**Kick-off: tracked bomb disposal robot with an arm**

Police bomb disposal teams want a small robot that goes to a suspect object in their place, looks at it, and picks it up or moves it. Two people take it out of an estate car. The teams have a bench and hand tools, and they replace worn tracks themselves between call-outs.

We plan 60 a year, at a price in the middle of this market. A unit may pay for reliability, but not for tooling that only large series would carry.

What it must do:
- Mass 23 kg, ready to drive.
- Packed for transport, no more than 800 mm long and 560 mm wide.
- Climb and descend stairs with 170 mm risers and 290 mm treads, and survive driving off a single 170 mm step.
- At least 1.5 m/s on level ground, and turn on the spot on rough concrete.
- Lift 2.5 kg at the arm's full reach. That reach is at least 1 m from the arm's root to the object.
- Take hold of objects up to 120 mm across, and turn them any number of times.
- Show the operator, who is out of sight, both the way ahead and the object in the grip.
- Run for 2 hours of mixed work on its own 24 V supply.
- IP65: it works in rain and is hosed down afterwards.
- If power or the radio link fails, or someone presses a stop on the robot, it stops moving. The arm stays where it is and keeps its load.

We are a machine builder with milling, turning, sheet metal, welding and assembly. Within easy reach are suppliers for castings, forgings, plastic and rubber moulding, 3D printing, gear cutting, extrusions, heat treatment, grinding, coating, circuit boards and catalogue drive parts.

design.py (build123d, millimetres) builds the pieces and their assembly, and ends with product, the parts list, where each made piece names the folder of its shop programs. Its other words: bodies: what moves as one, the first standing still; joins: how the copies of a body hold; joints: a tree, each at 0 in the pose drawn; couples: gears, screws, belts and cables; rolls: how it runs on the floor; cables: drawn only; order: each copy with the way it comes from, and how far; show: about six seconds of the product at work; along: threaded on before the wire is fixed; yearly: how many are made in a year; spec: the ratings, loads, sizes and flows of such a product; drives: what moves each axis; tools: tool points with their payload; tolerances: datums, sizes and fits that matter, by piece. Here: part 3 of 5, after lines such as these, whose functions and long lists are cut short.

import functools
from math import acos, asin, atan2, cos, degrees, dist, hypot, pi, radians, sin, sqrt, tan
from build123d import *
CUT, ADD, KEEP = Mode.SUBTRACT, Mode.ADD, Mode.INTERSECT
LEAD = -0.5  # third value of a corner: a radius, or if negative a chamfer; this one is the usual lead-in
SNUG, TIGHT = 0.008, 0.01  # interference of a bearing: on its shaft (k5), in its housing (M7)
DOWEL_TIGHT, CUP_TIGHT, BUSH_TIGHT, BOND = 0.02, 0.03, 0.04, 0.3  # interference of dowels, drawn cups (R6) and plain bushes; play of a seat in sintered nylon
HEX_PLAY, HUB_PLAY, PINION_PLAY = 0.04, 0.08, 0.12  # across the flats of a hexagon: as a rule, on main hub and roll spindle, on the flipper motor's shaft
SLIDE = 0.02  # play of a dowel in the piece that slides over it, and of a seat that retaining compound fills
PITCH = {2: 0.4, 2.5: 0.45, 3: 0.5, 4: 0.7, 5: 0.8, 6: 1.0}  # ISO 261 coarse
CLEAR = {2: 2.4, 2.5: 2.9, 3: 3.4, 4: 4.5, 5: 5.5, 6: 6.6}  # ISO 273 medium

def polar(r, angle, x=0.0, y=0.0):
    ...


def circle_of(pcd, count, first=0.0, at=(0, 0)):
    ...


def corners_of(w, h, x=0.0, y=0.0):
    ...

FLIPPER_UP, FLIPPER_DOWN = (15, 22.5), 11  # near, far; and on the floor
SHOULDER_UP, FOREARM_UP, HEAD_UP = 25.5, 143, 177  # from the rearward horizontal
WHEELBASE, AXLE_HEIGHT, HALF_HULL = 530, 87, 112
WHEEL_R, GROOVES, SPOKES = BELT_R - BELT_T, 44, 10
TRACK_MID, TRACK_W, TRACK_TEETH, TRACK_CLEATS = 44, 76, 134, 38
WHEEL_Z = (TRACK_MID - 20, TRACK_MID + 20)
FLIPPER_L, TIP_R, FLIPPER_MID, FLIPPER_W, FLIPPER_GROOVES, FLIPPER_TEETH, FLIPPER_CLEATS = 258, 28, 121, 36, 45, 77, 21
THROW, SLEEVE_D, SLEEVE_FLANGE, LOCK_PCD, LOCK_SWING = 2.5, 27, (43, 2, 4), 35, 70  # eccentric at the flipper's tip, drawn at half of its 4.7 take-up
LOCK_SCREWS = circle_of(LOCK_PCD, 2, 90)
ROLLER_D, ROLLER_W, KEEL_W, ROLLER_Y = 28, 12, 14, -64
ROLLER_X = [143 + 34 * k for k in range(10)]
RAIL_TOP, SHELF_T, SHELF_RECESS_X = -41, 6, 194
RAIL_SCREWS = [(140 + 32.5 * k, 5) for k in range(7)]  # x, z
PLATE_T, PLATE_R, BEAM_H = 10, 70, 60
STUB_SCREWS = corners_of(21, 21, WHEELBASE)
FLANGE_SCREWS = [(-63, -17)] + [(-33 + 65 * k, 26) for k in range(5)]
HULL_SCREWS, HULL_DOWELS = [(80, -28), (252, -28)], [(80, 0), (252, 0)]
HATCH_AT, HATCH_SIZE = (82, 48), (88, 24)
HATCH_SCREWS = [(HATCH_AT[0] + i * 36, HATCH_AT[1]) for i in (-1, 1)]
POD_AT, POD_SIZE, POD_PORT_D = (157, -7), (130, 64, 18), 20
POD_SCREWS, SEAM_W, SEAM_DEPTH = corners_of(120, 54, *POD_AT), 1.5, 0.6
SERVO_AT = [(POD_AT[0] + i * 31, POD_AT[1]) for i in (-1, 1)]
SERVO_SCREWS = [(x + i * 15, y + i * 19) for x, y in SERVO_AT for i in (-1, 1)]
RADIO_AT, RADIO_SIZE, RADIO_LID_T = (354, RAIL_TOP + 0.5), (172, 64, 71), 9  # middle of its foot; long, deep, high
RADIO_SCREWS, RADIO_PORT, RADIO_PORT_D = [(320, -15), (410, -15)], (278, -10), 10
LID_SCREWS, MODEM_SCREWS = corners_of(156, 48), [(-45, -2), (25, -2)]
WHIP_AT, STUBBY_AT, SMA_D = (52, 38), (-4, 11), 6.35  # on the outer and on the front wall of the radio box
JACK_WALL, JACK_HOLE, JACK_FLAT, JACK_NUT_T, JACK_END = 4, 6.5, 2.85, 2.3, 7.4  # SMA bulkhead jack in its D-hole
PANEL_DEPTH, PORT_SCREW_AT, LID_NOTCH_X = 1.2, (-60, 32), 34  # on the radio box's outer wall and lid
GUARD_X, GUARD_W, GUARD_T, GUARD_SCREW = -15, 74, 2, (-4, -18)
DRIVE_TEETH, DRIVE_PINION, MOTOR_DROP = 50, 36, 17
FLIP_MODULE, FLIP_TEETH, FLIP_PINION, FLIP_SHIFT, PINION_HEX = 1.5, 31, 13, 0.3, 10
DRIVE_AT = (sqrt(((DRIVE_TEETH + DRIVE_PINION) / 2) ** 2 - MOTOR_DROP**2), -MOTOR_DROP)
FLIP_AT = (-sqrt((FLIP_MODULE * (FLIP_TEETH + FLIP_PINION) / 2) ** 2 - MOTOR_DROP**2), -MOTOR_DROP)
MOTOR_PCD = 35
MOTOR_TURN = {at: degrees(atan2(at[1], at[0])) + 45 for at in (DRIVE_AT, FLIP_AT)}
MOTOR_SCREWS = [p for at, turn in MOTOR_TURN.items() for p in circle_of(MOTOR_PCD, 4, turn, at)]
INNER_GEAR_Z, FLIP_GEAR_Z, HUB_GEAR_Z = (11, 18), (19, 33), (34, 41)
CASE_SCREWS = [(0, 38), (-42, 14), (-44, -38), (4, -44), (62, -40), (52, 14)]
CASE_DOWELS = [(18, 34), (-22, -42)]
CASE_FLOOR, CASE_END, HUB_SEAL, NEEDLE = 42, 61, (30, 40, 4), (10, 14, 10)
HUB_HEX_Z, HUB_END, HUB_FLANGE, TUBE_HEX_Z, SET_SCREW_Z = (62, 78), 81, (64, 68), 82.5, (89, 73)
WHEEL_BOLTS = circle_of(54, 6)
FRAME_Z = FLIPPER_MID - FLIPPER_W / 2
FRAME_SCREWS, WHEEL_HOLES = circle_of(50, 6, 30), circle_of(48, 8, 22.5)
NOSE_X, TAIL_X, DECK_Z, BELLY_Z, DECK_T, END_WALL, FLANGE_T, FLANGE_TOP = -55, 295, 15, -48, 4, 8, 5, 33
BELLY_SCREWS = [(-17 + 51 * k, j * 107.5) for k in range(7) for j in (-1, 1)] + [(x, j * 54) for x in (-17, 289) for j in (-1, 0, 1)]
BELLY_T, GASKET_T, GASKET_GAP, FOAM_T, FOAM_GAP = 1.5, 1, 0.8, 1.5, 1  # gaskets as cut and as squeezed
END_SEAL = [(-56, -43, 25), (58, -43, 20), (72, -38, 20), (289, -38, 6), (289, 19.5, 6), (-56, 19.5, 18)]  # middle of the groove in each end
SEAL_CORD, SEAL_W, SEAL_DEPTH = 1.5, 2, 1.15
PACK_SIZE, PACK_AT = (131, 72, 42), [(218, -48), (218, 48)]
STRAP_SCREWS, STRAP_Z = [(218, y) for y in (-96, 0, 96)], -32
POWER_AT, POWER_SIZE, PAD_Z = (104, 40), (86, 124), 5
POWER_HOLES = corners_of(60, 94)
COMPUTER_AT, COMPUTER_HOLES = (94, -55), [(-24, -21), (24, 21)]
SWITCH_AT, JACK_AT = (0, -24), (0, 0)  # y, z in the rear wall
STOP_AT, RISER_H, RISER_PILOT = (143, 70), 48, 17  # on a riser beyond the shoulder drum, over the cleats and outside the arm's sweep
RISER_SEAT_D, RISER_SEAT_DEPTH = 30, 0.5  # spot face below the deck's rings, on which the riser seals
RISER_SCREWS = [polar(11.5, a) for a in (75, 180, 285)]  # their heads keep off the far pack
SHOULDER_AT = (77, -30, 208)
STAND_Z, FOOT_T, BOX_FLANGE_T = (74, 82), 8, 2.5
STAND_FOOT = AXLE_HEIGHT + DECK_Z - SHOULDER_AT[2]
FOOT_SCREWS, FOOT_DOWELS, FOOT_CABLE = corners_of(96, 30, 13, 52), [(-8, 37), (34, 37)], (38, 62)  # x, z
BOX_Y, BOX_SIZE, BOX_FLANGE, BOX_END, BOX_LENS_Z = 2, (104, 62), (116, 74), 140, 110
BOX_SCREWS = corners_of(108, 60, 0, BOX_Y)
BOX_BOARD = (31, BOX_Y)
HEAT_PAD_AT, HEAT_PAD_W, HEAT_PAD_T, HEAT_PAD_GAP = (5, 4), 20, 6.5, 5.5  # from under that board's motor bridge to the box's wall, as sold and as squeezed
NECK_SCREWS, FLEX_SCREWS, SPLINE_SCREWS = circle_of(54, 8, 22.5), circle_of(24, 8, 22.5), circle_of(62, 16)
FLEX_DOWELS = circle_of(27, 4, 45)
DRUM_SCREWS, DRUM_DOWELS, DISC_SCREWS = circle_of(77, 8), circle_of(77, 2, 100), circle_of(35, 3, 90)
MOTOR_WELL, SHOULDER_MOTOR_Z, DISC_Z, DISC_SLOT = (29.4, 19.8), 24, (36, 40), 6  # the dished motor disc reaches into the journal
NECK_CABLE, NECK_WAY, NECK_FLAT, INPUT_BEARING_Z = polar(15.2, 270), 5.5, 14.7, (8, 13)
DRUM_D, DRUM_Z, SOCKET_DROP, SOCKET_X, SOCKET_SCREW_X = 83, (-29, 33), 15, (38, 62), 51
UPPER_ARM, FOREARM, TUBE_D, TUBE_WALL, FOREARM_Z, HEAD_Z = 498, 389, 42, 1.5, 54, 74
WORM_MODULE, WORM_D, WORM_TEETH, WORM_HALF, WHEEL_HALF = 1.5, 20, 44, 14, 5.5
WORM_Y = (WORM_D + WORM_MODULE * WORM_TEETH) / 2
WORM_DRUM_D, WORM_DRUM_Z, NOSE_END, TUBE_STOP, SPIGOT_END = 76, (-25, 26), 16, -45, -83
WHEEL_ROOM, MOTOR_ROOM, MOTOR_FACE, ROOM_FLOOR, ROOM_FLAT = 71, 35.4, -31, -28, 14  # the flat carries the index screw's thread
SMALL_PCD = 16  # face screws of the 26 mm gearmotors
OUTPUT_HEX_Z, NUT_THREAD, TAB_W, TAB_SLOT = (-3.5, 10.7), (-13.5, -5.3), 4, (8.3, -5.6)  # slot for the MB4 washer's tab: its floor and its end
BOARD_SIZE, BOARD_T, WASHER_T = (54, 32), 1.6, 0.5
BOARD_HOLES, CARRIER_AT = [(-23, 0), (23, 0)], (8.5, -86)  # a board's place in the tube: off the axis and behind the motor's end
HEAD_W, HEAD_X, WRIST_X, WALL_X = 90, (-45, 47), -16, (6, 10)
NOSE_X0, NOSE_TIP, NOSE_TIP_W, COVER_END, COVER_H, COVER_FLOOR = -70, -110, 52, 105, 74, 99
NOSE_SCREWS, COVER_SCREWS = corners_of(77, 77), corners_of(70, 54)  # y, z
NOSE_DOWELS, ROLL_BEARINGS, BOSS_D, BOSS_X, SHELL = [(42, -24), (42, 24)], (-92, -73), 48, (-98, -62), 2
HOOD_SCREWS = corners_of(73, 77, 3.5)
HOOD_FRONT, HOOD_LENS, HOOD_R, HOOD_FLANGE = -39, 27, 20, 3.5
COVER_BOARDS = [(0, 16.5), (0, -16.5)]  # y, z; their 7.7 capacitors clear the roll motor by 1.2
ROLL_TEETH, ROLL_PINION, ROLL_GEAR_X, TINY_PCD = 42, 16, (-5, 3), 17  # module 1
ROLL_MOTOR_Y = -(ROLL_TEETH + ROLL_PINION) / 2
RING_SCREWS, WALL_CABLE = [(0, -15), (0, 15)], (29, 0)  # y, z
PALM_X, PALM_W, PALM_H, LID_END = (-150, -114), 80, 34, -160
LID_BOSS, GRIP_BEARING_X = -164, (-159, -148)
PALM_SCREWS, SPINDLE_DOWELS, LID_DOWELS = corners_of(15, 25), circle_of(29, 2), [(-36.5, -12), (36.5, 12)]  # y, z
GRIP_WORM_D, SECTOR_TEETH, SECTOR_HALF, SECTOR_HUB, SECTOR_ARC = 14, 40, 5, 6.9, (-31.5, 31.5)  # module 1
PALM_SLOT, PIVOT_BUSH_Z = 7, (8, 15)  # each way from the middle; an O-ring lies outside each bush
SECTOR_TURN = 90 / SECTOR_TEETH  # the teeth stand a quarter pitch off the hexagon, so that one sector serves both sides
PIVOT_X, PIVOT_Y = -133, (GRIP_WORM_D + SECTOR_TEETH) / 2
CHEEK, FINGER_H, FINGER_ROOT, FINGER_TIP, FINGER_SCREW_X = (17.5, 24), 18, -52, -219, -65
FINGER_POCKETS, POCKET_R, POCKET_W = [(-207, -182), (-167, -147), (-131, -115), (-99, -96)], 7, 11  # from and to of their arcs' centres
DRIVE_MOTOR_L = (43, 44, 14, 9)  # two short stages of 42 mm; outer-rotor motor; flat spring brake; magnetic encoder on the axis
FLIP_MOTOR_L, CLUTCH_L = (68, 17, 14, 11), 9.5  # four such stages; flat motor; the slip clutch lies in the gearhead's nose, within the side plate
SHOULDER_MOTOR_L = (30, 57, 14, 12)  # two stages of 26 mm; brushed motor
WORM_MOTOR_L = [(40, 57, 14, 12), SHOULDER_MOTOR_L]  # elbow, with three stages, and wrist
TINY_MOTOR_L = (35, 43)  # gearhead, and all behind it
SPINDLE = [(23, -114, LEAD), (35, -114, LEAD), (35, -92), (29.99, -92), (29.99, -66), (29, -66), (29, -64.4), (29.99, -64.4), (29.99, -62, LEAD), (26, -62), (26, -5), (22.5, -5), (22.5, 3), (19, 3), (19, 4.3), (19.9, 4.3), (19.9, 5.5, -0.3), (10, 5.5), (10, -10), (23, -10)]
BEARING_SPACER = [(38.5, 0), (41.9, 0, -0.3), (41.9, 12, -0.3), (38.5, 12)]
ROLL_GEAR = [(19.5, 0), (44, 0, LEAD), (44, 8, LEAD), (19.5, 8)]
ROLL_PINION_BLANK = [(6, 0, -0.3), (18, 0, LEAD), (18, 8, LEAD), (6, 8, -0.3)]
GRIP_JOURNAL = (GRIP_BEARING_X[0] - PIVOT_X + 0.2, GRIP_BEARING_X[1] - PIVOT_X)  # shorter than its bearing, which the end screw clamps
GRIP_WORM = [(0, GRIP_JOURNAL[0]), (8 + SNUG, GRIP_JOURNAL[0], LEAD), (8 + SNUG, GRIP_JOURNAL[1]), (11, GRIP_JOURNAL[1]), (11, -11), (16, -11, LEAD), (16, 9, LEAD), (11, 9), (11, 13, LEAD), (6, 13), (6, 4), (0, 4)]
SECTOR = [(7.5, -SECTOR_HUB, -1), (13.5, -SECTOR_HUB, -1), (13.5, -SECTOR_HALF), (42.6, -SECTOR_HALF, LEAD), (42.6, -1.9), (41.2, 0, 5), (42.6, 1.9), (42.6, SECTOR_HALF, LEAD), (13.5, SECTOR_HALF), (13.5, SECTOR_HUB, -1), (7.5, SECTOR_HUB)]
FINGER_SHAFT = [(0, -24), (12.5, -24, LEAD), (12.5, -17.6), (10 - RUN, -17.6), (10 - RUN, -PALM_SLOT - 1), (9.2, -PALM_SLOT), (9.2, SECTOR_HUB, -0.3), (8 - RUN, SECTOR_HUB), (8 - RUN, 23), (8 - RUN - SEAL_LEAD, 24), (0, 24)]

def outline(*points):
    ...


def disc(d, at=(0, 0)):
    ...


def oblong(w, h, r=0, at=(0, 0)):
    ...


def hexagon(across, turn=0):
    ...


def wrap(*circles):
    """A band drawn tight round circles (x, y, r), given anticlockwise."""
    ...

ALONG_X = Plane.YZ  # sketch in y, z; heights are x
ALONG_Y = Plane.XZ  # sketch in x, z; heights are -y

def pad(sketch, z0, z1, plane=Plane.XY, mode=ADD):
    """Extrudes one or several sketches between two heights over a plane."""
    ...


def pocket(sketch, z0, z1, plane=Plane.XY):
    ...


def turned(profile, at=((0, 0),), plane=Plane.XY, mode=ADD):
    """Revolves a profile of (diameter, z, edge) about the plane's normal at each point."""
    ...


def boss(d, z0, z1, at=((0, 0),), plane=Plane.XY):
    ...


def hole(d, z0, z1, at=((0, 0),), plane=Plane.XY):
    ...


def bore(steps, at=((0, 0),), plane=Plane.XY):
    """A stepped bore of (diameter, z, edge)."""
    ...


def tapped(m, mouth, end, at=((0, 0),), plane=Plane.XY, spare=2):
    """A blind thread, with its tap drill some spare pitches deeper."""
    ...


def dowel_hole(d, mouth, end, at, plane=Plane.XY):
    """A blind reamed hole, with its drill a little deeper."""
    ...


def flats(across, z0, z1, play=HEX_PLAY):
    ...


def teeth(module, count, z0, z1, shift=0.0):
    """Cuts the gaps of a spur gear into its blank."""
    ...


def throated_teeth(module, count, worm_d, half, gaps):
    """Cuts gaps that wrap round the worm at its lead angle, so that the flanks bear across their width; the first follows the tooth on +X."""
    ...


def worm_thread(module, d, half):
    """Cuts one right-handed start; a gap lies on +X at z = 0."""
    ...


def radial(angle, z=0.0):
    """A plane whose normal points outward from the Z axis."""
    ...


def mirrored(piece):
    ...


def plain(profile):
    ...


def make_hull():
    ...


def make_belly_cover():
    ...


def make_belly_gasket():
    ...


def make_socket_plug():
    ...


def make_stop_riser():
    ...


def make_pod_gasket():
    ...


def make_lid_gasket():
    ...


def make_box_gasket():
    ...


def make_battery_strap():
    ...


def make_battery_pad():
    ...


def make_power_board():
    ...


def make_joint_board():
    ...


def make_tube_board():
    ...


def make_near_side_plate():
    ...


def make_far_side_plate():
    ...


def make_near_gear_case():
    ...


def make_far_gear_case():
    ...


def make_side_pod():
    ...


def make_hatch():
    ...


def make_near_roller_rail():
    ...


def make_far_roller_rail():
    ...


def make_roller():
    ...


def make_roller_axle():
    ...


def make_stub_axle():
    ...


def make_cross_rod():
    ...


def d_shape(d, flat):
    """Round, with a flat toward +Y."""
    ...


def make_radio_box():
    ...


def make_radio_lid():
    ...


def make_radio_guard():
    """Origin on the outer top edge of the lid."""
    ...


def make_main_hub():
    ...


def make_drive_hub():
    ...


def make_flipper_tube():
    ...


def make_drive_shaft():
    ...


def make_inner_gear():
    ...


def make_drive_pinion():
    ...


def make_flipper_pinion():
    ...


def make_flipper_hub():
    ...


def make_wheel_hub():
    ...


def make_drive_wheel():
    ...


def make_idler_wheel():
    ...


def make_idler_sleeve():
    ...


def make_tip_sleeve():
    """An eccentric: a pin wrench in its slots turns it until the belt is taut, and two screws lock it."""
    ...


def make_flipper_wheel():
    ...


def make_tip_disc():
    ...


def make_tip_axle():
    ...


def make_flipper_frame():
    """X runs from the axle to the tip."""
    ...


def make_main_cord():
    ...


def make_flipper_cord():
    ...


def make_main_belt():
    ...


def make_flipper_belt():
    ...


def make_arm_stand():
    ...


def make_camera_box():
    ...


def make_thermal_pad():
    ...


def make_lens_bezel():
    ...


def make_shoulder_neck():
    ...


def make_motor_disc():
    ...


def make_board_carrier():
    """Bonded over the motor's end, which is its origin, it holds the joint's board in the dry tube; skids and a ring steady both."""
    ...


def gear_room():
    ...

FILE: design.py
def make_head_nose():
    x0, (front, back), seat = HEAD_X[0], BOSS_X, 42 - TIGHT
    with BuildPart() as p:
        pad(oblong(HEAD_W, HEAD_W, 2), NOSE_X0, x0, ALONG_X)
        pocket(oblong(15, 74, 2.5, ((NOSE_X0 + x0) / 2, 0)), HEAD_W / 2 - 0.8, HEAD_W / 2)
        hole(CLEAR[4], NOSE_X0, x0, NOSE_SCREWS, ALONG_X)
        # hollow, and boss with the seats of snap ring, two 6806 bearings and seal
        pocket(gear_room(), NOSE_X0 + 2.5, x0, ALONG_X)
        dowel_hole(3 + SLIDE, x0, x0 - 5, NOSE_DOWELS, ALONG_X)
        boss(BOSS_D, front, back, plane=ALONG_X)
        bore([(43, back), (seat, back - 0.5), (seat, -64.4), (43.2, -64.4), (43.2, -66), (seat, -66), (seat, ROLL_BEARINGS[0]), (38, ROLL_BEARINGS[0]), (38, front + 4), (45, front + 4), (45, front + 0.5), (46, front)], plane=ALONG_X)
    return p.part


def make_nose_cowl():
    taper = lambda inset: Solid.make_loft([(ALONG_X.offset(x).location * oblong(w - 2 * inset, w - 2 * inset, 3)).outer_wire() for x, w in ((NOSE_X0, HEAD_W - 4), (NOSE_TIP, NOSE_TIP_W))], ruled=True)
    with BuildPart() as p:
        add(taper(0))
        # hollow, with walls round the screw heads and a bulkhead on the boss
        add(taper(1.1 * SHELL), mode=CUT)
        boss(9 + 2 * SHELL, NOSE_TIP, NOSE_X0, NOSE_SCREWS, ALONG_X)
        for x in (NOSE_TIP, BOSS_X[0] + 1):
            pad(oblong(HEAD_W, HEAD_W), x, x + SHELL, ALONG_X)
        add(taper(0), mode=KEEP)
        pocket([wrap((y, z, 4.5), (1.2 * y, 1.2 * z, 4.5)) for y, z in NOSE_SCREWS], NOSE_TIP, NOSE_X0, ALONG_X)
        bore([(46, NOSE_TIP), (46, BOSS_X[0]), (BOSS_D + BOND, BOSS_X[0]), (BOSS_D + BOND, NOSE_X0)], plane=ALONG_X)
    return p.part


def make_bearing_spacer():
    return plain(BEARING_SPACER)


def hood_flange():
    x0, x1 = HEAD_X
    return oblong(x1 - x0 - 2, HEAD_W - 2, 4, ((x0 + x1) / 2, 0))


def hood_shape(inset, foot):
    """The hood without its flange, so much inside its skin, from a height up."""
    rise = HOOD_LENS - HOOD_FLANGE
    flank = atan2(rise, 34) + asin(HOOD_R / hypot(34, rise))
    half = 34 + (HOOD_FLANGE - foot) / tan(flank) - inset / sin(flank)
    with BuildPart() as p:
        pad(outline((-half, foot), (half, foot), (0, foot + half * tan(flank), HOOD_R - inset)), HOOD_FRONT + inset, 40, ALONG_X)
        pocket(outline((39 - 1.2 * inset, 0), (9 - 1.2 * inset, 50), (50, 50), (50, 0)), -40, 40, ALONG_Y)
    return p.part


def make_camera_hood():
    """Stands on z = 0, the face of the head."""
    skin, hollow, lens = hood_shape(0, HOOD_FLANGE), hood_shape(SHELL, 0), [(0, HOOD_LENS)]
    with BuildPart() as p:
        add(skin)
        fillet([e for e in p.edges() if (e @ 0.5).Z > HOOD_FLANGE + 1 and abs((e @ 0.2).Y - (e @ 0.8).Y) > 1], 2)
        pad(hood_flange(), FOAM_GAP, HOOD_FLANGE)
        # hollow, socket of the lens and stops for the gasket
        add(hollow, mode=CUT)
        boss(28, HOOD_FRONT + 1, HOOD_FRONT + 9, lens, ALONG_X)
        hole(24 + BOND, HOOD_FRONT, HOOD_FRONT + 9, lens, ALONG_X)
        boss(6, 0, FOAM_GAP, HOOD_SCREWS)
        hole(CLEAR[3], 0, HOOD_FLANGE, HOOD_SCREWS)
    return p.part


def make_roll_spindle():
    with BuildPart() as p:
        turned(SPINDLE)
        flats(20, *ROLL_GEAR_X, HUB_PLAY)
        tapped(3, PALM_X[1], PALM_X[1] + 9, PALM_SCREWS)
        dowel_hole(3 - DOWEL_TIGHT, PALM_X[1], PALM_X[1] + 4, SPINDLE_DOWELS)
    return p.part


def make_roll_gear():
    with BuildPart() as p:
        turned(ROLL_GEAR)
        teeth(1, ROLL_TEETH, 0, 8)
        pocket(hexagon(20), 0, 8)
        hole(6, 0, 8, circle_of(29.5, 6, 30))
    return p.part


def make_roll_pinion():
    with BuildPart() as p:
        turned(ROLL_PINION_BLANK)
        teeth(1, ROLL_PINION, 0, 8)
        pocket(oblong(4, 2, 0, (2, 0)), 0, 8)  # DIN 6885, 2 x 2
    return p.part


# ================================================================ gripper
def make_palm():
    (x0, x1), (inner, outer) = PALM_X, PIVOT_BUSH_Z
    with BuildPart() as p:
        pad(outline((x0, -PALM_W / 2), (x1, -PALM_W / 2, 9), (x1, PALM_W / 2, 9), (x0, PALM_W / 2)), -PALM_H / 2, PALM_H / 2)
        # room of worm and sectors, seats of the bushes
        pocket(oblong(PALM_W - 5, 2 * PALM_SLOT, 3.2), x0, x1 - 4.5, ALONG_X)
        bore([(22.2, x0), (22.2, GRIP_BEARING_X[1]), (18, GRIP_BEARING_X[1]), (18, x1 - 4.5), (10, x1 - 4.5), (10, x1)], plane=ALONG_X)
        pocket(wrap((0, 0, 3.2), (0, -7.6, 3.2)), x0, x1 - 4.5, ALONG_X)  # way of the motor's lowest screw
        hole(CLEAR[2], x1 - 4.5, x1, circle_of(TINY_PCD, 3, 270), ALONG_X)
        hole(CLEAR[3], x0, x1, PALM_SCREWS, ALONG_X)
        hole(6, x0, x1 - 6, corners_of(31, 24), ALONG_X)  # lightening
        hole(3 + SLIDE, x1 - 4.5, x1, SPINDLE_DOWELS, ALONG_X)
        dowel_hole(3 - DOWEL_TIGHT, x0, x0 + 5, LID_DOWELS, ALONG_X)
        for j, d in ((-1, 10), (1, 8)):
            seat = [(d + 3, PALM_H / 2), (d + 2.4, PALM_H / 2 - 0.3), (d + 2.4, outer), (d + 2, outer), (d + 2, inner), (d + 0.5, inner), (d + 0.5, PALM_SLOT)]
            bore([(size, j * z) for size, z in seat], [(PIVOT_X, -PIVOT_Y), (PIVOT_X, PIVOT_Y)])
    return p.part


def make_palm_lid():
    x0 = PALM_X[0]
    with BuildPart() as p:
        pad(outline((x0, -PALM_W / 2), (x0, PALM_W / 2), (LID_END, PALM_W / 2, -6), (LID_END, 16), (LID_BOSS, 12), (LID_BOSS, -12), (LID_END, -16), (LID_END, -PALM_W / 2, -6)), -PALM_H / 2, PALM_H / 2)
        bore([(23, x0), (22 - TIGHT, x0 - 0.5), (22 - TIGHT, GRIP_BEARING_X[0]), (15, GRIP_BEARING_X[0]), (15, LID_BOSS + 1.3)], plane=ALONG_X)
        bore([(6, LID_BOSS), (6, LID_BOSS + 3), (CLEAR[3], LID_BOSS + 3), (CLEAR[3], x0)], PALM_SCREWS, ALONG_X)
        dowel_hole(3 + SLIDE, x0, x0 - 3.5, LID_DOWELS, ALONG_X)
        pocket([oblong(19, 28, 5.5, (j * 23.5, 0)) for j in (-1, 1)], LID_END + 2.5, x0, ALONG_X)
    return p.part


def make_grip_worm():
    with BuildPart() as p:
        turned(GRIP_WORM)
        worm_thread(1, GRIP_WORM_D, 11)
        pocket(oblong(14, 2), 10, 13)
        tapped(4, GRIP_JOURNAL[0], GRIP_JOURNAL[0] + 8.5)
    return p.part


def sector_outline():
    a, b = SECTOR_ARC
    return outline(polar(24, a), polar(28, 0), polar(24, b), (*polar(16, b), 4.5), (0, 10.5, 8), (-7, 8.5, 5), (-7, -8.5, 5), (0, -10.5, 8), (*polar(16, a), 4.5))


def make_grip_sector():
    with BuildPart() as p:
        turned(SECTOR)
        throated_teeth(1, SECTOR_TEETH, GRIP_WORM_D, SECTOR_HALF, range(-4, 4))
        pad(sector_outline(), -SECTOR_HUB, SECTOR_HUB, mode=KEEP)
        pocket(hexagon(8, SECTOR_TURN), -SECTOR_HUB, SECTOR_HUB)
    return p.part


def make_finger_shaft():
    with BuildPart() as p:
        turned(FINGER_SHAFT)
        flats(11, -24, -17.6)
        flats(8, -PALM_SLOT, PALM_SLOT)
        tapped(4, 24, 15)
    return p.part


@functools.cache
def make_near_knuckle():
    """The near one: origin on its pivot, -X forward, -Y outward."""
    (gap, top), tip = CHEEK, FINGER_SCREW_X - 11
    with BuildPart() as p:
        side = [(14, gap), (14, top), (-31, top, 20), (-50, 11, 9), (tip, 11, 10.9)]
        pad(outline((-37, gap, 8), *side, *[(x, -z, *r) for x, z, *r in side[::-1]], (-37, -gap, 8)), -13, 15, ALONG_Y)
        pad(outline((13, -15, 13), (13, 13, 13), (FINGER_ROOT, 13, 6), (FINGER_ROOT, -5), (tip, -5), (tip, -15)), -top, top, mode=KEEP)
        pocket(hexagon(11, 30), -top, -gap)
        hole(8, gap, top)
        bore([(10.5, 15), (10.5, 11), (CLEAR[6], 11), (CLEAR[6], 5)], [(FINGER_SCREW_X, 0)], ALONG_Y)
    return p.part


def make_far_knuckle():
    return mirrored(make_near_knuckle())


def pocket_lines():
    """The lines, 3 off the finger's back, about which its pockets are rounded."""
    line = outline((FINGER_TIP, 7), (-198.7, 7, 18), (-146, -40, 62), (-93.3, 7), (-93.3, 30), (FINGER_TIP, 30)).outer_wire()
    return [Wire((line & oblong(b - a, 70, 0, ((a + b) / 2, -15))).edges()) for a, b in FINGER_POCKETS]


def make_finger():
    """In the near knuckle's coordinates."""
    inner = [(FINGER_ROOT, 5), (-71, 5, 6), (-87, 19, 8), (-98, 19, 12), (-146, -24, 50), (-194, 19, 12), (FINGER_TIP, 19)]
    outer = [(FINGER_TIP, 10), (-197.5, 10, 21), (-146, -36, 59), (-94.5, 10, 4.5), (-90.5, 10, 4.5), (-77, -5, 3), (FINGER_ROOT, -5)]
    half = FINGER_H / 2
    with BuildPart() as p:
        pad(outline(*inner, *outer), -half, half)
        pad(outline((FINGER_ROOT, -half), (FINGER_ROOT, half), (FINGER_TIP, half, half - 0.1), (FINGER_TIP, -half, half - 0.1)), -30, 30, ALONG_Y, KEEP)
        pocket([Face(line.offset_2d(POCKET_R)) for line in pocket_lines()], -POCKET_W / 2, POCKET_W / 2)
        hole(6, -5, 5, [(FINGER_SCREW_X, 0)], ALONG_Y)
    return p.part


# ================================================================ bought parts
@functools.cache
def screw(name):
    """An ISO screw by its name, such as ISO4762 M4x12."""
    kind, size = name.split(" M")
    m, length = map(float, size.split()[0].split("x"))
    cap, button = {2: 3.8, 2.5: 4.5, 3: 5.5, 4: 7, 5: 8.5, 6: 10}[m], {6: 10.5}.get(m, 1.9 * m)
    head = {
        "ISO4762": [(m, 0), (cap, 0), (cap, m, -0.1 * m), (0, m)],
        "ISO7380": [(m, 0), (button, 0), (button, 0.08 * m), (0.9 * button, 0.22 * m), (0.4 * button, 0.55 * m), (0, 0.55 * m)],
        "ISO10642": [(m, -0.62 * m), (2.24 * m, 0), (0, 0)],
        "ISO4026": [(m, 0), (0, 0)],
    }[kind]
    with BuildPart() as p:
        turned([(0, -length), (m, -length, -0.12 * m), *head])
        pocket(hexagon({"ISO4762": 0.8, "ISO4026": 0.5}.get(kind, 0.62) * m), head[-1][1] - 0.4 * m, head[-1][1])
    return p.part


def make_tapping_screw():
    return plain([(0, -9.5), (0.6, -9.5), (2.9, -7.2), (2.9, 0), (5.5, 0), (5.5, 1.4), (3.6, 2.4), (0, 2.4)])


@functools.cache
def ring(bore_d, outer_d, width):
    return plain([(bore_d, 0), (outer_d, 0), (outer_d, width), (bore_d, width)])


@functools.cache
def bearing(bore_d, outer_d, width):
    """Inner and outer ring."""
    split = bore_d + 0.32 * (outer_d - bore_d)
    return ring(bore_d, split, width), plain([(split + 0.5, 0), (outer_d, 0, -0.3), (outer_d, width, -0.3), (split + 0.5, width)])


@functools.cache
def dowel(d, length):
    return plain([(0, 0), (d, 0, -0.1 * d), (d, length, -0.1 * d), (0, length)])


@functools.cache
def circlip(bore_d, outer_d, width):
    with BuildPart() as p:
        pad(disc(outer_d) - disc(bore_d) - oblong(outer_d, 0.15 * bore_d, 0, (outer_d / 2, 0)), 0, width)
    return p.part


@functools.cache
def lip_seal(bore_d, outer_d, width):
    """At its nominal sizes: as sold, the rubber is 0.2 over the seat and under the shaft"""
    return plain([(bore_d + 3, 0), (outer_d, 0), (outer_d, width), (bore_d + 1.5, width), (bore_d, width / 2 + 0.3), (bore_d, width / 2 - 0.3)])


@functools.cache
def flanged_bush(bore_d, outer_d, flange_d):
    return plain([(bore_d, -0.9, LEAD), (flange_d, -0.9), (flange_d, 0), (outer_d, 0), (outer_d, 15), (bore_d, 15)])


def cable_bush(d, length):
    return plain([(d - 2, -1), (d + 3, -1), (d + 3, 0), (d, 0), (d, length), (d - 2, length)])


@functools.cache
def o_ring(mean_d, cord_d):
    with BuildPart() as p:
        Torus(mean_d / 2, cord_d / 2)
    return p.part


def make_end_seal():
    path = outline(*END_SEAL).outer_wire()
    with BuildPart() as p:
        add(Solid.sweep(Plane(path @ 0, z_dir=path % 0).location * disc(SEAL_CORD), path))
    return p.part


def gearmotor(d, lengths, pilot_d, shaft_d, m, holes, nose=2):
    """The case, behind its face at z = 0."""
    head, length = lengths[0], sum(lengths)
    with BuildPart() as p:
        turned([(0, -length), (d - 2, -length), (d - 2, -head), (d, -head), (d, 0, -0.3), (pilot_d - 0.05, 0), (pilot_d - 0.05, nose), (shaft_d + 0.1, nose), (shaft_d + 0.1, -10), (0, -10)])
        hole(m, -2.5 * m, 0, holes)
    return p.part


def face_threads(m, holes):
    return [{"male": False, "d": m, "pitch": PITCH[m], "from": [x, y, 0], "to": [x, y, -2.5 * m]} for x, y in holes]


def keyed_shaft(profile, width, reach, z0, z1):
    with BuildPart() as p:
        turned(profile)
        pad(oblong(reach, width, 0, (reach / 2, 0)), z0, z1)
    return p.part


def make_drive_motor_shaft():
    """Its end slides into the 6800 bearing in the gear case, so that no press force passes through the gearhead."""
    z0, z1 = INNER_GEAR_Z[0], HUB_GEAR_Z[1]
    return keyed_shaft([(0, -9.9), (12, -9.9), (12, z0), (10 + SNUG, z0, 0.4), (10 + SNUG, z1), (10 - SLIDE, CASE_FLOOR), (10 - SLIDE, CASE_FLOOR + 5, LEAD), (0, CASE_FLOOR + 5)], 3, 6.2, z0 + 1, z1 - 5)


def make_flipper_motor_shaft():
    z0, z1 = FLIP_GEAR_Z
    end, journal = CASE_FLOOR + NEEDLE[2] - 0.5, NEEDLE[0] - 0.04
    with BuildPart() as p:
        turned([(0, -9.9), (12, -9.9), (12, z1), (9.4, z1), (9.4, z1 + 1.1), (journal, z1 + 1.1), (journal, end, LEAD), (0, end)])
        flats(PINION_HEX, z0, z1, PINION_PLAY)
    return p.part


def pinned_shaft(d, length, pin_d, pin_z):
    with BuildPart() as p:
        turned([(0, -9.9), (d - 0.04, -9.9), (d - 0.04, length, -0.3), (0, length)])
        boss(pin_d, -4.6, 4.6, [(0, pin_z)], ALONG_X)
    return p.part


BIG_HOLES, SMALL_HOLES, TINY_HOLES = circle_of(MOTOR_PCD, 4), circle_of(SMALL_PCD, 3, 45), circle_of(TINY_PCD, 3, 90)


def make_flexspline():
    with BuildPart() as p:
        turned([(49, -24.5), (51, -24.5), (51, 3, 1), (32, 3), (32, 4), (16, 4), (16, -1), (32, -1), (32, 2), (49, 2)])
        hole(CLEAR[5], -1, 4, FLEX_SCREWS)
        hole(3.15, -1, 4, FLEX_DOWELS)  # the clamp ring centres the cup; the dowels only stop it, should an overload make it slip
    return p.part


def make_circular_spline():
    with BuildPart() as p:
        turned([(51.4, -28), (53.95, -28), (53.95, -26), (70, -26), (70, -16), (51.4, -16)])
        hole(CLEAR[3], -26, -16, SPLINE_SCREWS)
    return p.part


def make_wave_generator():
    with BuildPart() as p:
        turned([(0, -24), (48.6, -24), (48.6, -16), (18, -16), (18, -12), (0, -12)])
        pocket(disc(8.03) - oblong(2, 10, 0, (4.52, 0)), -24, -12)
    return p.part


def make_slip_ring():
    with BuildPart() as p:
        pad(wrap((0, -15, 4), (0, 15, 4)), 0, 2)
        boss(22, 0, 26)
        hole(8.1, 0, 10)
        hole(3.2, 0, 2, RING_SCREWS)
    return p.part


def module(w, h, high, holes):
    """A boxed unit with a recess for each of its screws."""
    with BuildPart() as p:
        pad(oblong(w, h, 2), 0, high)
        bore([(7, high), (7, 3), (CLEAR[3], 3), (CLEAR[3], 0)], holes)
    return p.part


def make_battery_pack():
    with BuildPart() as p:
        pad(oblong(*PACK_SIZE[:2], 7), 0, PACK_SIZE[2])
    return p.part


def make_stop_button():
    return plain([(0, -24), (14.5, -24), (14.5, -8), (16, -8), (16, 0), (19, 0), (19, 10, -1), (14, 10), (14, 19), (29, 19), (29, 26, 4), (0, 26)])


def make_lock_nut():
    with BuildPart() as p:
        turned([(20, 0), (32, 0), (32, 4.3), (26, 6), (20, 6)])
        pocket([Rot(0, 0, a) * oblong(4, TAB_W, 0, (16, 0)) for a in range(0, 360, 90)], 0, 6)
    return p.part


def make_tab_washer():
    """The tab on +Y is bent into a notch of the nut."""
    width = TAB_W - 0.2
    with BuildPart() as p:
        pad(disc(26) - disc(20.1) + oblong(width, 3, 0, (0, 10)) + [Rot(0, 0, 360 * k / 11) * oblong(width, 6, 0, (0, 14.9)) for k in range(1, 11)], 0, 1)
        pad(outline((12, 0), (13, 0), (14.2, -0.6), (14.2, -3.5), (15.2, -3.5), (15.2, 0), (13.2, 1), (12, 1)), -width / 2, width / 2, ALONG_X)
    return p.part


def make_antenna_jack():
    """Origin on the wall's outer face; the O-ring in its flange isn't drawn"""
    with BuildPart() as p:
        pad(d_shape(SMA_D, JACK_FLAT - 0.1), -JACK_WALL, JACK_END)
        pad(hexagon(9.5, 30), -JACK_WALL - 2.5, -JACK_WALL)
        boss(4.5, -JACK_WALL - 10, -JACK_WALL)
    return p.part


def make_jack_nut():
    with BuildPart() as p:
        boss(10.2, 0, 0.5)
        pad(hexagon(8), 0.5, JACK_NUT_T)
        hole(SMA_D, 0, JACK_NUT_T)
    return p.part


SMA_PLUG = [(0, JACK_END), (SMA_D, JACK_END), (SMA_D, JACK_NUT_T + 0.5), (9, JACK_NUT_T + 0.5)]


def make_whip_fitting():
    with BuildPart() as p:
        turned([*SMA_PLUG, (9, 6), (12, 6), (12, 10), (10.5, 10), (10.5, 12), (12, 12), (12, 16), (10.5, 16), (10.5, 19), (7, 21), (7, 36), (0, 36)])
        pad(oblong(9, 9, 1.5), 34, 43)
        boss(6, 0, 9, [(0, 38.5)], ALONG_X)
        hole(3, 3, 9, [(0, 38.5)], ALONG_X)
    return p.part


def make_stubby_antenna():
    with BuildPart() as p:
        turned([*SMA_PLUG, (9, 9), (8, 9), (8, 27), (0, 27)])
        turned([(0, -6), (10, -6, 2), (6, 96, 2.5), (0, 96)], plane=Plane((0, 0, 27), z_dir=(0, *polar(1, 8))))
    return p.part


def make_cable_tie():
    r = TUBE_D / 2
    with BuildPart() as p:
        pad(disc(TUBE_D + 2.4) - disc(TUBE_D), 0, 4)
        pad(oblong(6, 4, 0, (0, -r - 2.5)), 0, 4)
        pad(outline((-r - 4.4, 1), (-r - 9, 30), (-r - 8, 30), (-r - 3.2, 1)), -2, 2, ALONG_X)
    return p.part


# ================================================================ places
OVER = Rot(180, 0, 0)
HAND, BOTH = (1, -1), (0, 1)  # near, far
HULL = Pos(0, 0, AXLE_HEIGHT)
SIDE = [Plane((0, -h * HALF_HULL, AXLE_HEIGHT), x_dir=(1, 0, 0), z_dir=(0, -h, 0)).location for h in HAND]
RADIO = Pos(RADIO_AT[0], -HALF_HULL - PLATE_T - RADIO_SIZE[1] / 2, AXLE_HEIGHT + RADIO_AT[1])
STAND = Plane(SHOULDER_AT, x_dir=(1, 0, 0), z_dir=(0, -1, 0)).location
BOX, LID = STAND * Pos(0, 0, GASKET_GAP), RADIO * Pos(0, 0, RADIO_SIZE[2] + FOAM_GAP)
DRUM = STAND * Rot(0, 0, SHOULDER_UP)
ELBOW = DRUM * Pos(UPPER_ARM, WORM_Y - SOCKET_DROP) * OVER
OUTPUT_TURN = (SHOULDER_UP - FOREARM_UP, HEAD_UP - FOREARM_UP)  # elbow, wrist
FORE = ELBOW * Rot(0, 0, OUTPUT_TURN[0])
WRIST = FORE * Pos(FOREARM, WORM_Y, FOREARM_Z) * OVER
GEARBOX = (ELBOW, WRIST)
OUTPUT = [g * Rot(0, 0, a) for g, a in zip(GEARBOX, OUTPUT_TURN)]
WORM_AXIS = [g * ALONG_X.location * Pos(WORM_Y, 0) for g in GEARBOX]
CARRIER = [w * Pos(0, 0, MOTOR_FACE - sum(lengths)) for w, lengths in zip(WORM_AXIS, WORM_MOTOR_L)]
HEAD = Pos(WRIST.position) * Pos(0, -HEAD_Z - HEAD_W / 2) * Rot(0, 180 - HEAD_UP, 0) * Pos(-WRIST_X, 0)
ROLL = HEAD * ALONG_X.location
HOOD = [HEAD * turn * Pos(0, 0, HEAD_W / 2) for turn in (Rot(), OVER)]
PIVOT = [HEAD * Pos(PIVOT_X, -h * PIVOT_Y) for h in HAND]
LENS = [BOX * ALONG_X.location * Pos(BOX_Y, BOX_LENS_Z, -BOX_SIZE[0] / 2) * OVER] + [h * ALONG_X.location * Pos(0, HOOD_LENS, HOOD_FRONT) * OVER for h in HOOD]
BOARD = [BOX * Pos(*BOX_BOARD, BOX_END - 7.5) * OVER * Rot(0, 0, 90)] + [w * Plane((CARRIER_AT[0], 0, CARRIER_AT[1]), x_dir=(0, 0, 1), z_dir=(-1, 0, 0)).location for w in CARRIER] + [ROLL * Pos(*p, COVER_FLOOR) * OVER for p in COVER_BOARDS]
COLLAR = [g * Pos(TUBE_STOP, WORM_Y) * Rot(0, -90, 0) for g in GEARBOX]
ARM_HOLE = (SHOULDER_AT[0] + FOOT_CABLE[0], SHOULDER_AT[1] - FOOT_CABLE[1])
POWER = HULL * Pos(*POWER_AT, PAD_Z) * OVER
COMPUTER = HULL * Pos(*COMPUTER_AT, PAD_Z) * Rot(0, 180, 0)
RISER = HULL * Pos(*STOP_AT, DECK_Z - RISER_SEAT_DEPTH)
SHOULDER_MOTOR = STAND * Pos(0, 0, SHOULDER_MOTOR_Z) * Rot(0, 0, -45) * OVER
ROLL_MOTOR = ROLL * Pos(ROLL_MOTOR_Y, 0, WALL_X[1]) * OVER
GRIP_MOTOR = ROLL * Pos(0, 0, PALM_X[1]) * OVER
WHIP_JACK = RADIO * ALONG_Y.location * Pos(*WHIP_AT, RADIO_SIZE[1] / 2 - PANEL_DEPTH)
WHIP = WHIP_JACK * Rot(0, 0, 10)
STUBBY = RADIO * ALONG_X.location * Pos(*STUBBY_AT, -RADIO_SIZE[0] / 2) * Rot(0, 180, 0)


def in_mesh(turn, count, other, toward):
    """The angle of a pinion that lies toward that way from a gear at the given angle."""
    return toward + 180 + 180 / other - (turn - toward) * count / other


def on_side(k, at, z=0.0):
    return SIDE[k] * Pos(at[0], at[1] * HAND[k], z)


def off_groove(angle):
    return abs((angle + 180 / GROOVES) % (360 / GROOVES) - 180 / GROOVES)


FLIPPER_TURN = [h * (180 - up) for h, up in zip(HAND, FLIPPER_UP)]
SHAFT_TURN = [a + 5 * 360 / FLIPPER_GROOVES for a in FLIPPER_TURN]
HUB_TURN = [min((a + 360 / DRIVE_TEETH * n for n in range(DRIVE_TEETH)), key=off_groove) for a in SHAFT_TURN]
FLIPPER, SHAFT, HUB = ([s * Rot(0, 0, a) for s, a in zip(SIDE, turns)] for turns in (FLIPPER_TURN, SHAFT_TURN, HUB_TURN))
TIP = [f * Pos(FLIPPER_L, 0, FLIPPER_MID) for f in FLIPPER]

ECCENTRIC = [t * Pos(0, -THROW) for t in TIP]
REAR = [s * Pos(WHEELBASE, 0) for s in SIDE]
BOGIE = [on_side(k, (x, ROLLER_Y), TRACK_MID) for k in BOTH for x in ROLLER_X]
UNDER_RAIL = [on_side(k, (x, RAIL_TOP - SHELF_T), z) * Rot(90 * HAND[k], 0, 0) for k in BOTH for x, z in RAIL_SCREWS]
MAIN_BELT = [Pos(0, -h * (HALF_HULL + TRACK_MID)) * HULL * ALONG_Y.location for h in HAND]
DRIVE_ROTOR, FLIP_ROTOR = ([on_side(k, at) * Rot(0, 0, in_mesh(turn[k], count, other, HAND[k] * degrees(atan2(at[1], at[0])))) for k in BOTH] for at, turn, count, other in ((DRIVE_AT, SHAFT_TURN, DRIVE_TEETH, DRIVE_PINION), (FLIP_AT, FLIPPER_TURN, FLIP_TEETH, FLIP_PINION)))
WORM_ROTOR = [w * Rot(0, 0, 180 + (a - 90) * WORM_TEETH) for w, a in zip(WORM_AXIS, OUTPUT_TURN)]
ROLL_ROTOR = ROLL * Pos(ROLL_MOTOR_Y, 0) * Rot(0, 0, in_mesh(0, ROLL_TEETH, ROLL_PINION, 180))
GRIP_ROTOR = ROLL * Rot(0, 0, 90)


def at(frames, z=0.0, points=((0, 0),), over=False):
    """Places at height z over each frame; over turns the piece upside down."""
    return [f * Pos(*p, z) * (OVER if over else Rot()) for f in (frames if isinstance(frames, list) else [frames]) for p in points]


def sides(points, z, over=False):
    return [on_side(k, p, z) * (OVER if over else Rot()) for k in BOTH for p in points]


def put(piece, places):
    return [place * piece for place in places]


# Screws go in with medium threadlocker, which also seals the threads that pass through a wall
# The flexspline's screws are drawn to 9 Nm, 9.5 kN each: 137 Nm by friction against a peak of 107, and four dowels besides
SCREWS = {
    "Flange screw": "ISO7380 M4x14", "Hull screw": "ISO4762 M5x18", "Belly screw": "ISO7380 M3x8", "Strap screw": "ISO7380 M4x10", "Board screw": "ISO7380 M3x6",
    "Unit screw": "ISO4762 M3x8", "Motor screw": "ISO10642 M4x16", "Case screw": "ISO4762 M4x10", "Pod screw": "ISO4762 M3x20", "Hatch screw": "ISO10642 M3x8",
    "Rail screw": "ISO4762 M4x14", "Roller screw": "ISO10642 M4x16", "Stub screw": "ISO7380 M5x18", "Jack screw": "ISO4026 M5x25", "Rod screw": "ISO4762 M6x16",
    "Hub set screw": "ISO4026 M5x6", "Frame screw": "ISO10642 M4x12", "Shaft screw": "ISO7380 M5x10", "Tip screw": "ISO10642 M6x14", "Wheel bolt": "ISO7380 M4x16", "Lock screw": "ISO7380 M3x6",
    "Radio screw": "ISO7380 M4x16", "Lid screw": "ISO4762 M3x12", "Guard screw": "ISO7380 M4x6", "Port screw": "ISO7380 M3x6", "Foot screw": "ISO4762 M6x18", "Neck screw": "ISO10642 M4x14 10.9", "Box screw": "ISO4762 M3x10",
    "Disc screw": "ISO4762 M3x8", "Input screw": "ISO7380 M4x8", "Shoulder motor screw": "ISO4762 M2.5x6", "Flexspline screw": "ISO4762 M5x18 12.9", "Spline screw": "ISO4762 M3x14 12.9", "Drum screw": "ISO7380 M3x10",
    "Socket screw": "ISO7380 M5x8", "Collar screw": "ISO4762 M5x18", "Index screw": "ISO10642 M4x10", "Worm motor screw": "ISO4762 M2.5x8", "Motor flange screw": "ISO4762 M2x8", "Cap screw": "ISO10642 M3x6", "Hub screw": "ISO4762 M5x30",
    "Wrist screw": "ISO4762 M4x12", "Nose screw": "ISO4762 M4x30", "Cover screw": "ISO4762 M3x12", "Hood screw": "ISO4762 M3x8", "Head motor screw": "ISO4762 M2x8",
    "Ring screw": "ISO7380 M3x6", "Palm screw": "ISO4762 M3x55", "Pivot screw": "ISO4762 M4x8", "Finger screw": "ISO4762 M6x16",
    "Riser screw": "ISO7380 M3x10", "Bearing screw": "ISO7380 M3x8 10.9", "Grip worm screw": "ISO7380 M4x8 10.9",
}  # fmt: skip


def screws(name, places):
    return put(screw(SCREWS[name]), places)


if __name__ == "__main__":
    squeezed, foam_squeezed = (GASKET_GAP - GASKET_T) / 2, (FOAM_GAP - FOAM_T) / 2
    pinion, disc_piece, roller = make_drive_pinion(), make_tip_disc(), make_roller()
    finger, worm_shaft, insert = make_finger(), pinned_shaft(6, 17.5, 1.9, 11), plain([(3, -4), (4, -4), (4, 0), (3, 0)])
    shoulder_motor, elbow_motor, wrist_motor = (gearmotor(26, lengths, 10, 6, 2.5, SMALL_HOLES) for lengths in (SHOULDER_MOTOR_L, *WORM_MOTOR_L))
    tiny_motor = gearmotor(22, TINY_MOTOR_L, 10, 6, 2, TINY_HOLES)
    assembly = Compound(children=[
        HULL * make_hull(),  # Hull-1
        on_side(0, RADIO_PORT, -END_WALL) * ring(4.2, RADIO_PORT_D + 0.2, END_WALL + PLATE_T + 20),  # Hull grommet-1
        *put(ring(POD_PORT_D - 3, POD_PORT_D + 0.4, END_WALL + PLATE_T), sides([POD_AT], -END_WALL)),  # Pod grommet
        HULL * Pos(*ARM_HOLE, PAD_Z) * ring(4.7, 12.3, DECK_Z - PAD_Z + 6),  # Foot grommet-1
        *put(make_end_seal(), [HULL * ALONG_Y.location * Pos(0, 0, h * (HALF_HULL - SEAL_DEPTH / 2)) for h in HAND]),  # End seal
        HULL * Pos(0, 0, BELLY_Z + foam_squeezed) * make_belly_gasket(),  # Belly gasket-1
        HULL * Pos(0, 0, BELLY_Z - BELLY_T) * make_belly_cover(),  # Belly cover-1
        *screws("Belly screw", at(HULL, BELLY_Z - BELLY_T, BELLY_SCREWS, True)),  # Belly screw
        *put(make_battery_pack(), at(HULL, DECK_Z - DECK_T + 1 - PACK_SIZE[2], PACK_AT)),  # Battery pack
        *put(make_battery_pad(), at(HULL, STRAP_Z, PACK_AT)),  # Battery pad
        HULL * Pos(*STRAP_SCREWS[1], STRAP_Z - 2) * make_battery_strap(),  # Battery strap-1
        *screws("Strap screw", at(HULL, STRAP_Z - 2, STRAP_SCREWS, True)),  # Strap screw
        POWER * make_power_board(),  # Power board-1
        COMPUTER * module(58, 52, 18, [(-x, y) for x, y in COMPUTER_HOLES]),  # Computer-1
        HULL * ALONG_X.location * Pos(*SWITCH_AT, TAIL_X) * plain([(0, -24), (14, -24), (14, -12), (16, -12), (16, 0), (19, 0), (19, 2, -1), (0, 2)]),  # Main switch-1
        HULL * ALONG_X.location * Pos(*JACK_AT, TAIL_X) * plain([(0, -13), (6.5, -13), (6.5, -8), (8, -8), (8, 0), (10, 0), (10, 2), (5.6, 2), (5.6, -6), (0, -6)]),  # Charge socket-1
        HULL * ALONG_X.location * Pos(*JACK_AT, TAIL_X) * make_socket_plug(),  # Socket plug-1
        RISER * make_stop_riser(),  # Stop riser-1
        *screws("Riser screw", at(RISER, RISER_SEAT_DEPTH - DECK_T, RISER_SCREWS, True)),  # Riser screw
        RISER * Pos(0, 0, RISER_H) * make_stop_button(),  # Stop button-1
        SIDE[0] * make_near_side_plate(),  # Near side plate-1
        SIDE[1] * make_far_side_plate(),  # Far side plate-1
        *put(dowel(4, 12), sides(HULL_DOWELS, -5) + sides(CASE_DOWELS, 3)),  # Dowel
        *screws("Flange screw", sides(FLANGE_SCREWS, -FLANGE_T, True)),  # Flange screw
        *put(ring(5.7, 9, 1), sides(HULL_SCREWS, PLATE_T)),  # Sealing washer
        *screws("Hull screw", sides(HULL_SCREWS, PLATE_T + 1)),  # Hull screw
        *put(make_hatch(), sides([HATCH_AT], 0, True)),  # Hatch
        *screws("Hatch screw", sides(HATCH_SCREWS, -3, True)),  # Hatch screw
        *put(module(42, 50, 14, [(-15, -19), (15, 19)]), [on_side(0, p, PLATE_T) for p in SERVO_AT]),  # Near servo drive
        *put(module(42, 50, 14, [(-15, 19), (15, -19)]), [on_side(1, p, PLATE_T) for p in SERVO_AT]),  # Far servo drive
        *put(make_pod_gasket(), sides([POD_AT], PLATE_T + squeezed)),  # Pod gasket
        *put(make_side_pod(), sides([POD_AT], PLATE_T + GASKET_GAP)),  # Side pod
        *screws("Pod screw", sides(POD_SCREWS, PLATE_T + GASKET_GAP + POD_SIZE[2] - 4)),  # Pod screw
        *screws("Unit screw", sides(SERVO_SCREWS, PLATE_T + 3) + at(COMPUTER, 3, [(-x, y) for x, y in COMPUTER_HOLES]) + at(RADIO, 8, MODEM_SCREWS)),  # Unit screw
        *put(gearmotor(42, DRIVE_MOTOR_L, 28, 12, 4, BIG_HOLES), [on_side(k, DRIVE_AT) * Rot(0, 0, HAND[k] * MOTOR_TURN[DRIVE_AT]) for k in BOTH]),  # Drive motor
        *put(make_drive_motor_shaft(), DRIVE_ROTOR),  # Drive motor shaft
        *put(gearmotor(42, FLIP_MOTOR_L, 28, 12, 4, BIG_HOLES, CLUTCH_L), [on_side(k, FLIP_AT) * Rot(0, 0, HAND[k] * MOTOR_TURN[FLIP_AT]) for k in BOTH]),  # Flipper motor
        *put(make_flipper_motor_shaft(), FLIP_ROTOR),  # Flipper motor shaft
        *put(ring(*NEEDLE), sides([FLIP_AT], CASE_FLOOR)),  # Needle bearing
        *screws("Motor screw", sides(MOTOR_SCREWS, PLATE_T)),  # Motor screw
        *put(pinion, [p for r in DRIVE_ROTOR for p in at(r, INNER_GEAR_Z[0]) + at(r, HUB_GEAR_Z[1], over=True)]),  # Drive pinion
        *put(make_flipper_pinion(), at(FLIP_ROTOR, FLIP_GEAR_Z[0])),  # Flipper pinion
        *put(circlip(9.4, 13, 1), at(FLIP_ROTOR, FLIP_GEAR_Z[1]) + at(SHAFT, 10)),  # Circlip 10
        *put(make_drive_shaft(), SHAFT),  # Drive shaft
        *put(make_inner_gear(), SHAFT),  # Inner gear
        *put(make_flipper_tube(), FLIPPER),  # Flipper tube
        *put(make_main_hub(), HUB),  # Main hub
        *put(flanged_bush(12, 14 + BUSH_TIGHT, 17), [p for f in FLIPPER for p in at(f, FLIP_GEAR_Z[0]) + at(f, FRAME_Z, over=True)]),  # Shaft bush
        *put(flanged_bush(20, 22 + BUSH_TIGHT, 26), [p for h in HUB for p in at(h, HUB_GEAR_Z[0]) + at(h, HUB_END, over=True)]),  # Tube bush
        *put(o_ring(13, 1.2), at(FLIPPER, 87.15)),  # Shaft O-ring
        *put(o_ring(21, 1.2), at(HUB, 65.15)),  # Tube O-ring
        SIDE[0] * make_near_gear_case(),  # Near gear case-1
        SIDE[1] * make_far_gear_case(),  # Far gear case-1
        *screws("Case screw", sides(CASE_SCREWS, PLATE_T + 4)),  # Case screw
        *put(bearing(10, 26, 8)[0], at(SIDE, 2)),  # 6000 inner
        *put(bearing(10, 26, 8)[1], at(SIDE, 2)),  # 6000 outer
        *put(bearing(10, 19, 5)[0], sides([DRIVE_AT], CASE_FLOOR) + [t * Pos(0, 0, z) for t in TIP for z in (-6, 1)]),  # 6800 inner
        *put(bearing(10, 19, 5)[1], sides([DRIVE_AT], CASE_FLOOR) + [t * Pos(0, 0, z) for t in TIP for z in (-6, 1)]),  # 6800 outer
        *put(bearing(30, 42, 7)[0], [s * Pos(0, 0, CASE_FLOOR + z) for s in SIDE for z in (0, 7)] + [ROLL * Pos(0, 0, x) for x in ROLL_BEARINGS]),  # 6806 inner
        *put(bearing(30, 42, 7)[1], [s * Pos(0, 0, CASE_FLOOR + z) for s in SIDE for z in (0, 7)] + [ROLL * Pos(0, 0, x) for x in ROLL_BEARINGS]),  # 6806 outer
        *put(lip_seal(*HUB_SEAL), at(SIDE, CASE_END - HUB_SEAL[2])),  # Hub seal
        *put(make_drive_hub(), HUB),  # Drive hub
        *put(make_drive_wheel(), HUB),  # Drive wheel
        *screws("Wheel bolt", at(HUB, HUB_HEX_Z[1], WHEEL_BOLTS)),  # Wheel bolt
        *put(circlip(24.9, 31, 1.2), at(HUB, HUB_HEX_Z[1])),  # Circlip 26
        SIDE[0] * make_near_roller_rail(),  # Near roller rail-1
        SIDE[1] * make_far_roller_rail(),  # Far roller rail-1
        *put(ring(4.3, 9, 0.8), UNDER_RAIL),  # Rail washer
        *screws("Rail screw", at(UNDER_RAIL, 0.8)),  # Rail screw
        *put(make_roller_axle(), BOGIE),  # Roller axle
        *put(roller, [b * turn * Pos(0, 0, KEEL_W / 2 + 0.5) for b in BOGIE for turn in (Rot(), OVER)]),  # Roller
        *screws("Roller screw", [b * turn * Pos(0, 0, KEEL_W / 2 + 0.5 + ROLLER_W) for b in BOGIE for turn in (Rot(), OVER)]),  # Roller screw
        HULL * Pos(WHEELBASE, 0) * ALONG_Y.location * make_cross_rod(),  # Cross rod-1
        *put(make_stub_axle(), REAR),  # Stub axle
        *screws("Stub screw", sides(STUB_SCREWS, 0, True)),  # Stub screw
        *screws("Rod screw", at(REAR, 28)),  # Rod screw
        *screws("Jack screw", [r * Pos(-31, 0, PLATE_T / 2) * Rot(0, -90, 0) for r in REAR]),  # Jack screw
        *put(make_idler_wheel(), REAR),  # Idler wheel
        *put(make_idler_sleeve(), REAR),  # Idler sleeve
        *put(bearing(20, 32, 7)[0], [r * Pos(0, 0, z) for r in REAR for z in (WHEEL_Z[0], WHEEL_Z[1] - 7)]),  # 6804 inner
        *put(bearing(20, 32, 7)[1], [r * Pos(0, 0, z) for r in REAR for z in (WHEEL_Z[0], WHEEL_Z[1] - 7)]),  # 6804 outer
        *put(circlip(19, 23.6, 1.2), at(REAR, WHEEL_Z[1]) + at(ROLL, ROLL_GEAR_X[1])),  # Circlip 20
        *put(make_main_belt(), MAIN_BELT),  # Main belt
        *put(make_main_cord(), MAIN_BELT),  # Main cord
        *put(make_flipper_hub(), FLIPPER),  # Flipper hub
        *screws("Hub set screw", [f * radial(90, z).location * Pos(0, 0, across / 2 + 6) for frames, z, across in zip((FLIPPER, HUB), SET_SCREW_Z, (18, 27)) for f in frames]),  # Hub set screw
        *put(make_flipper_frame(), FLIPPER),  # Flipper frame
        *screws("Frame screw", at(FLIPPER, FRAME_Z + 6, FRAME_SCREWS)),  # Frame screw
        *put(make_tip_sleeve(), ECCENTRIC),  # Tip sleeve
        *put(insert, at(ECCENTRIC, SLEEVE_FLANGE[1], LOCK_SCREWS)),  # Frame insert
        *screws("Lock screw", at(ECCENTRIC, SLEEVE_FLANGE[2], LOCK_SCREWS)),  # Lock screw
        *put(make_tip_axle(), TIP),  # Tip axle
        *put(disc_piece, [t * turn * Pos(0, 0, 6) for t in TIP for turn in (Rot(), OVER)]),  # Tip disc
        *screws("Tip screw", [t * turn * Pos(0, 0, 17) for t in TIP for turn in (Rot(), OVER)]),  # Tip screw
        *put(make_wheel_hub(), SHAFT),  # Wheel hub
        *put(make_flipper_wheel(), SHAFT),  # Flipper wheel
        *put(make_tapping_screw(), at(SHAFT, 112, WHEEL_HOLES[::2], True)),  # Wheel screw
        *put(ring(5.3, 15, 1.2), at(SHAFT, 122)),  # Shaft washer
        *screws("Shaft screw", at(SHAFT, 123.2)),  # Shaft screw
        *put(make_flipper_belt(), at(FLIPPER, FLIPPER_MID)),  # Flipper belt
        *put(make_flipper_cord(), at(FLIPPER, FLIPPER_MID)),  # Flipper cord
        RADIO * make_radio_box(),  # Radio box-1
        RADIO * Pos(-10, -2, 5) * module(82, 40, 50, [(-35, 0), (35, 0)]),  # Radio modem-1
        RADIO * Pos(0, 0, RADIO_SIZE[2] + foam_squeezed) * make_lid_gasket(),  # Lid gasket-1
        LID * make_radio_lid(),  # Radio lid-1
        *screws("Lid screw", at(LID, 5, LID_SCREWS)),  # Lid screw
        LID * Pos(GUARD_X, -RADIO_SIZE[1] / 2, RADIO_LID_T) * make_radio_guard(),  # Radio guard-1
        *screws("Guard screw", at(LID, RADIO_LID_T + GUARD_T, [GUARD_SCREW])),  # Guard screw
        *screws("Port screw", at(RADIO * ALONG_Y.location, RADIO_SIZE[1] / 2, [PORT_SCREW_AT])),  # Port screw
        *screws("Radio screw", at(SIDE[0], 0, RADIO_SCREWS, True)),  # Radio screw
        *put(make_antenna_jack(), [WHIP_JACK, STUBBY]),  # Antenna jack
        *put(make_jack_nut(), [WHIP_JACK, STUBBY]),  # Jack nut
        WHIP * make_whip_fitting(),  # Whip fitting-1
        WHIP * Pos(3, 0, 38.5) * Rot(0, 90, 0) * dowel(3, 88),  # Whip-1
        STUBBY * make_stubby_antenna(),  # Stubby antenna-1
        STAND * make_arm_stand(),  # Arm stand-1
        *put(dowel(5, 12), at(STAND * ALONG_Y.location, -STAND_FOOT - 6, FOOT_DOWELS)),  # Foot dowel
        *screws("Foot screw", at(STAND * ALONG_Y.location, -STAND_FOOT - FOOT_T, FOOT_SCREWS, True)),  # Foot screw
        STAND * Pos(0, 0, STAND_Z[1] + squeezed) * make_box_gasket(),  # Box gasket-1
        BOX * make_camera_box(),  # Camera box-1
        *screws("Box screw", at(BOX, STAND_Z[1] + BOX_FLANGE_T, BOX_SCREWS)),  # Box screw
        *put(make_lens_bezel(), LENS),  # Lens bezel
        *put(plain([(0, 0.5), (22, 0.5), (22, 2.5), (0, 2.5)]), LENS),  # Lens window
        *put(plain([(0, -30), (19, -30), (19, 0, -1), (13, 0), (11, -1.5), (0, -0.5)]), LENS),  # Camera
        BOARD[0] * Pos(*HEAT_PAD_AT, WASHER_T - HEAT_PAD_GAP / 2) * make_thermal_pad(),  # Thermal pad-1
        *put(make_joint_board(), at([BOARD[0], *BOARD[3:]], WASHER_T)),  # Joint board
        *put(make_tube_board(), at(BOARD[1:3], WASHER_T)),  # Tube board
        *put(ring(3.2, 7, WASHER_T), at(BOARD, 0, BOARD_HOLES)),  # Board washer
        *put(make_board_carrier(), CARRIER),  # Board carrier
        *put(insert, at(BOARD[1:3], 0, BOARD_HOLES)),  # Carrier insert
        *screws("Board screw", at(BOARD, WASHER_T + BOARD_T, BOARD_HOLES) + at(POWER, BOARD_T, POWER_HOLES)),  # Board screw
        STAND * make_shoulder_neck(),  # Shoulder neck-1
        *screws("Neck screw", at(STAND, STAND_Z[1], NECK_SCREWS)),  # Neck screw
        STAND * Pos(*NECK_CABLE, SHOULDER_MOTOR_Z - 8.5) * ring(4.2, NECK_WAY + 0.2, 8),  # Neck sleeve-1
        STAND * make_motor_disc(),  # Motor disc-1
        *screws("Disc screw", at(STAND, DISC_Z[1], DISC_SCREWS)),  # Disc screw
        SHOULDER_MOTOR * shoulder_motor,  # Shoulder motor-1
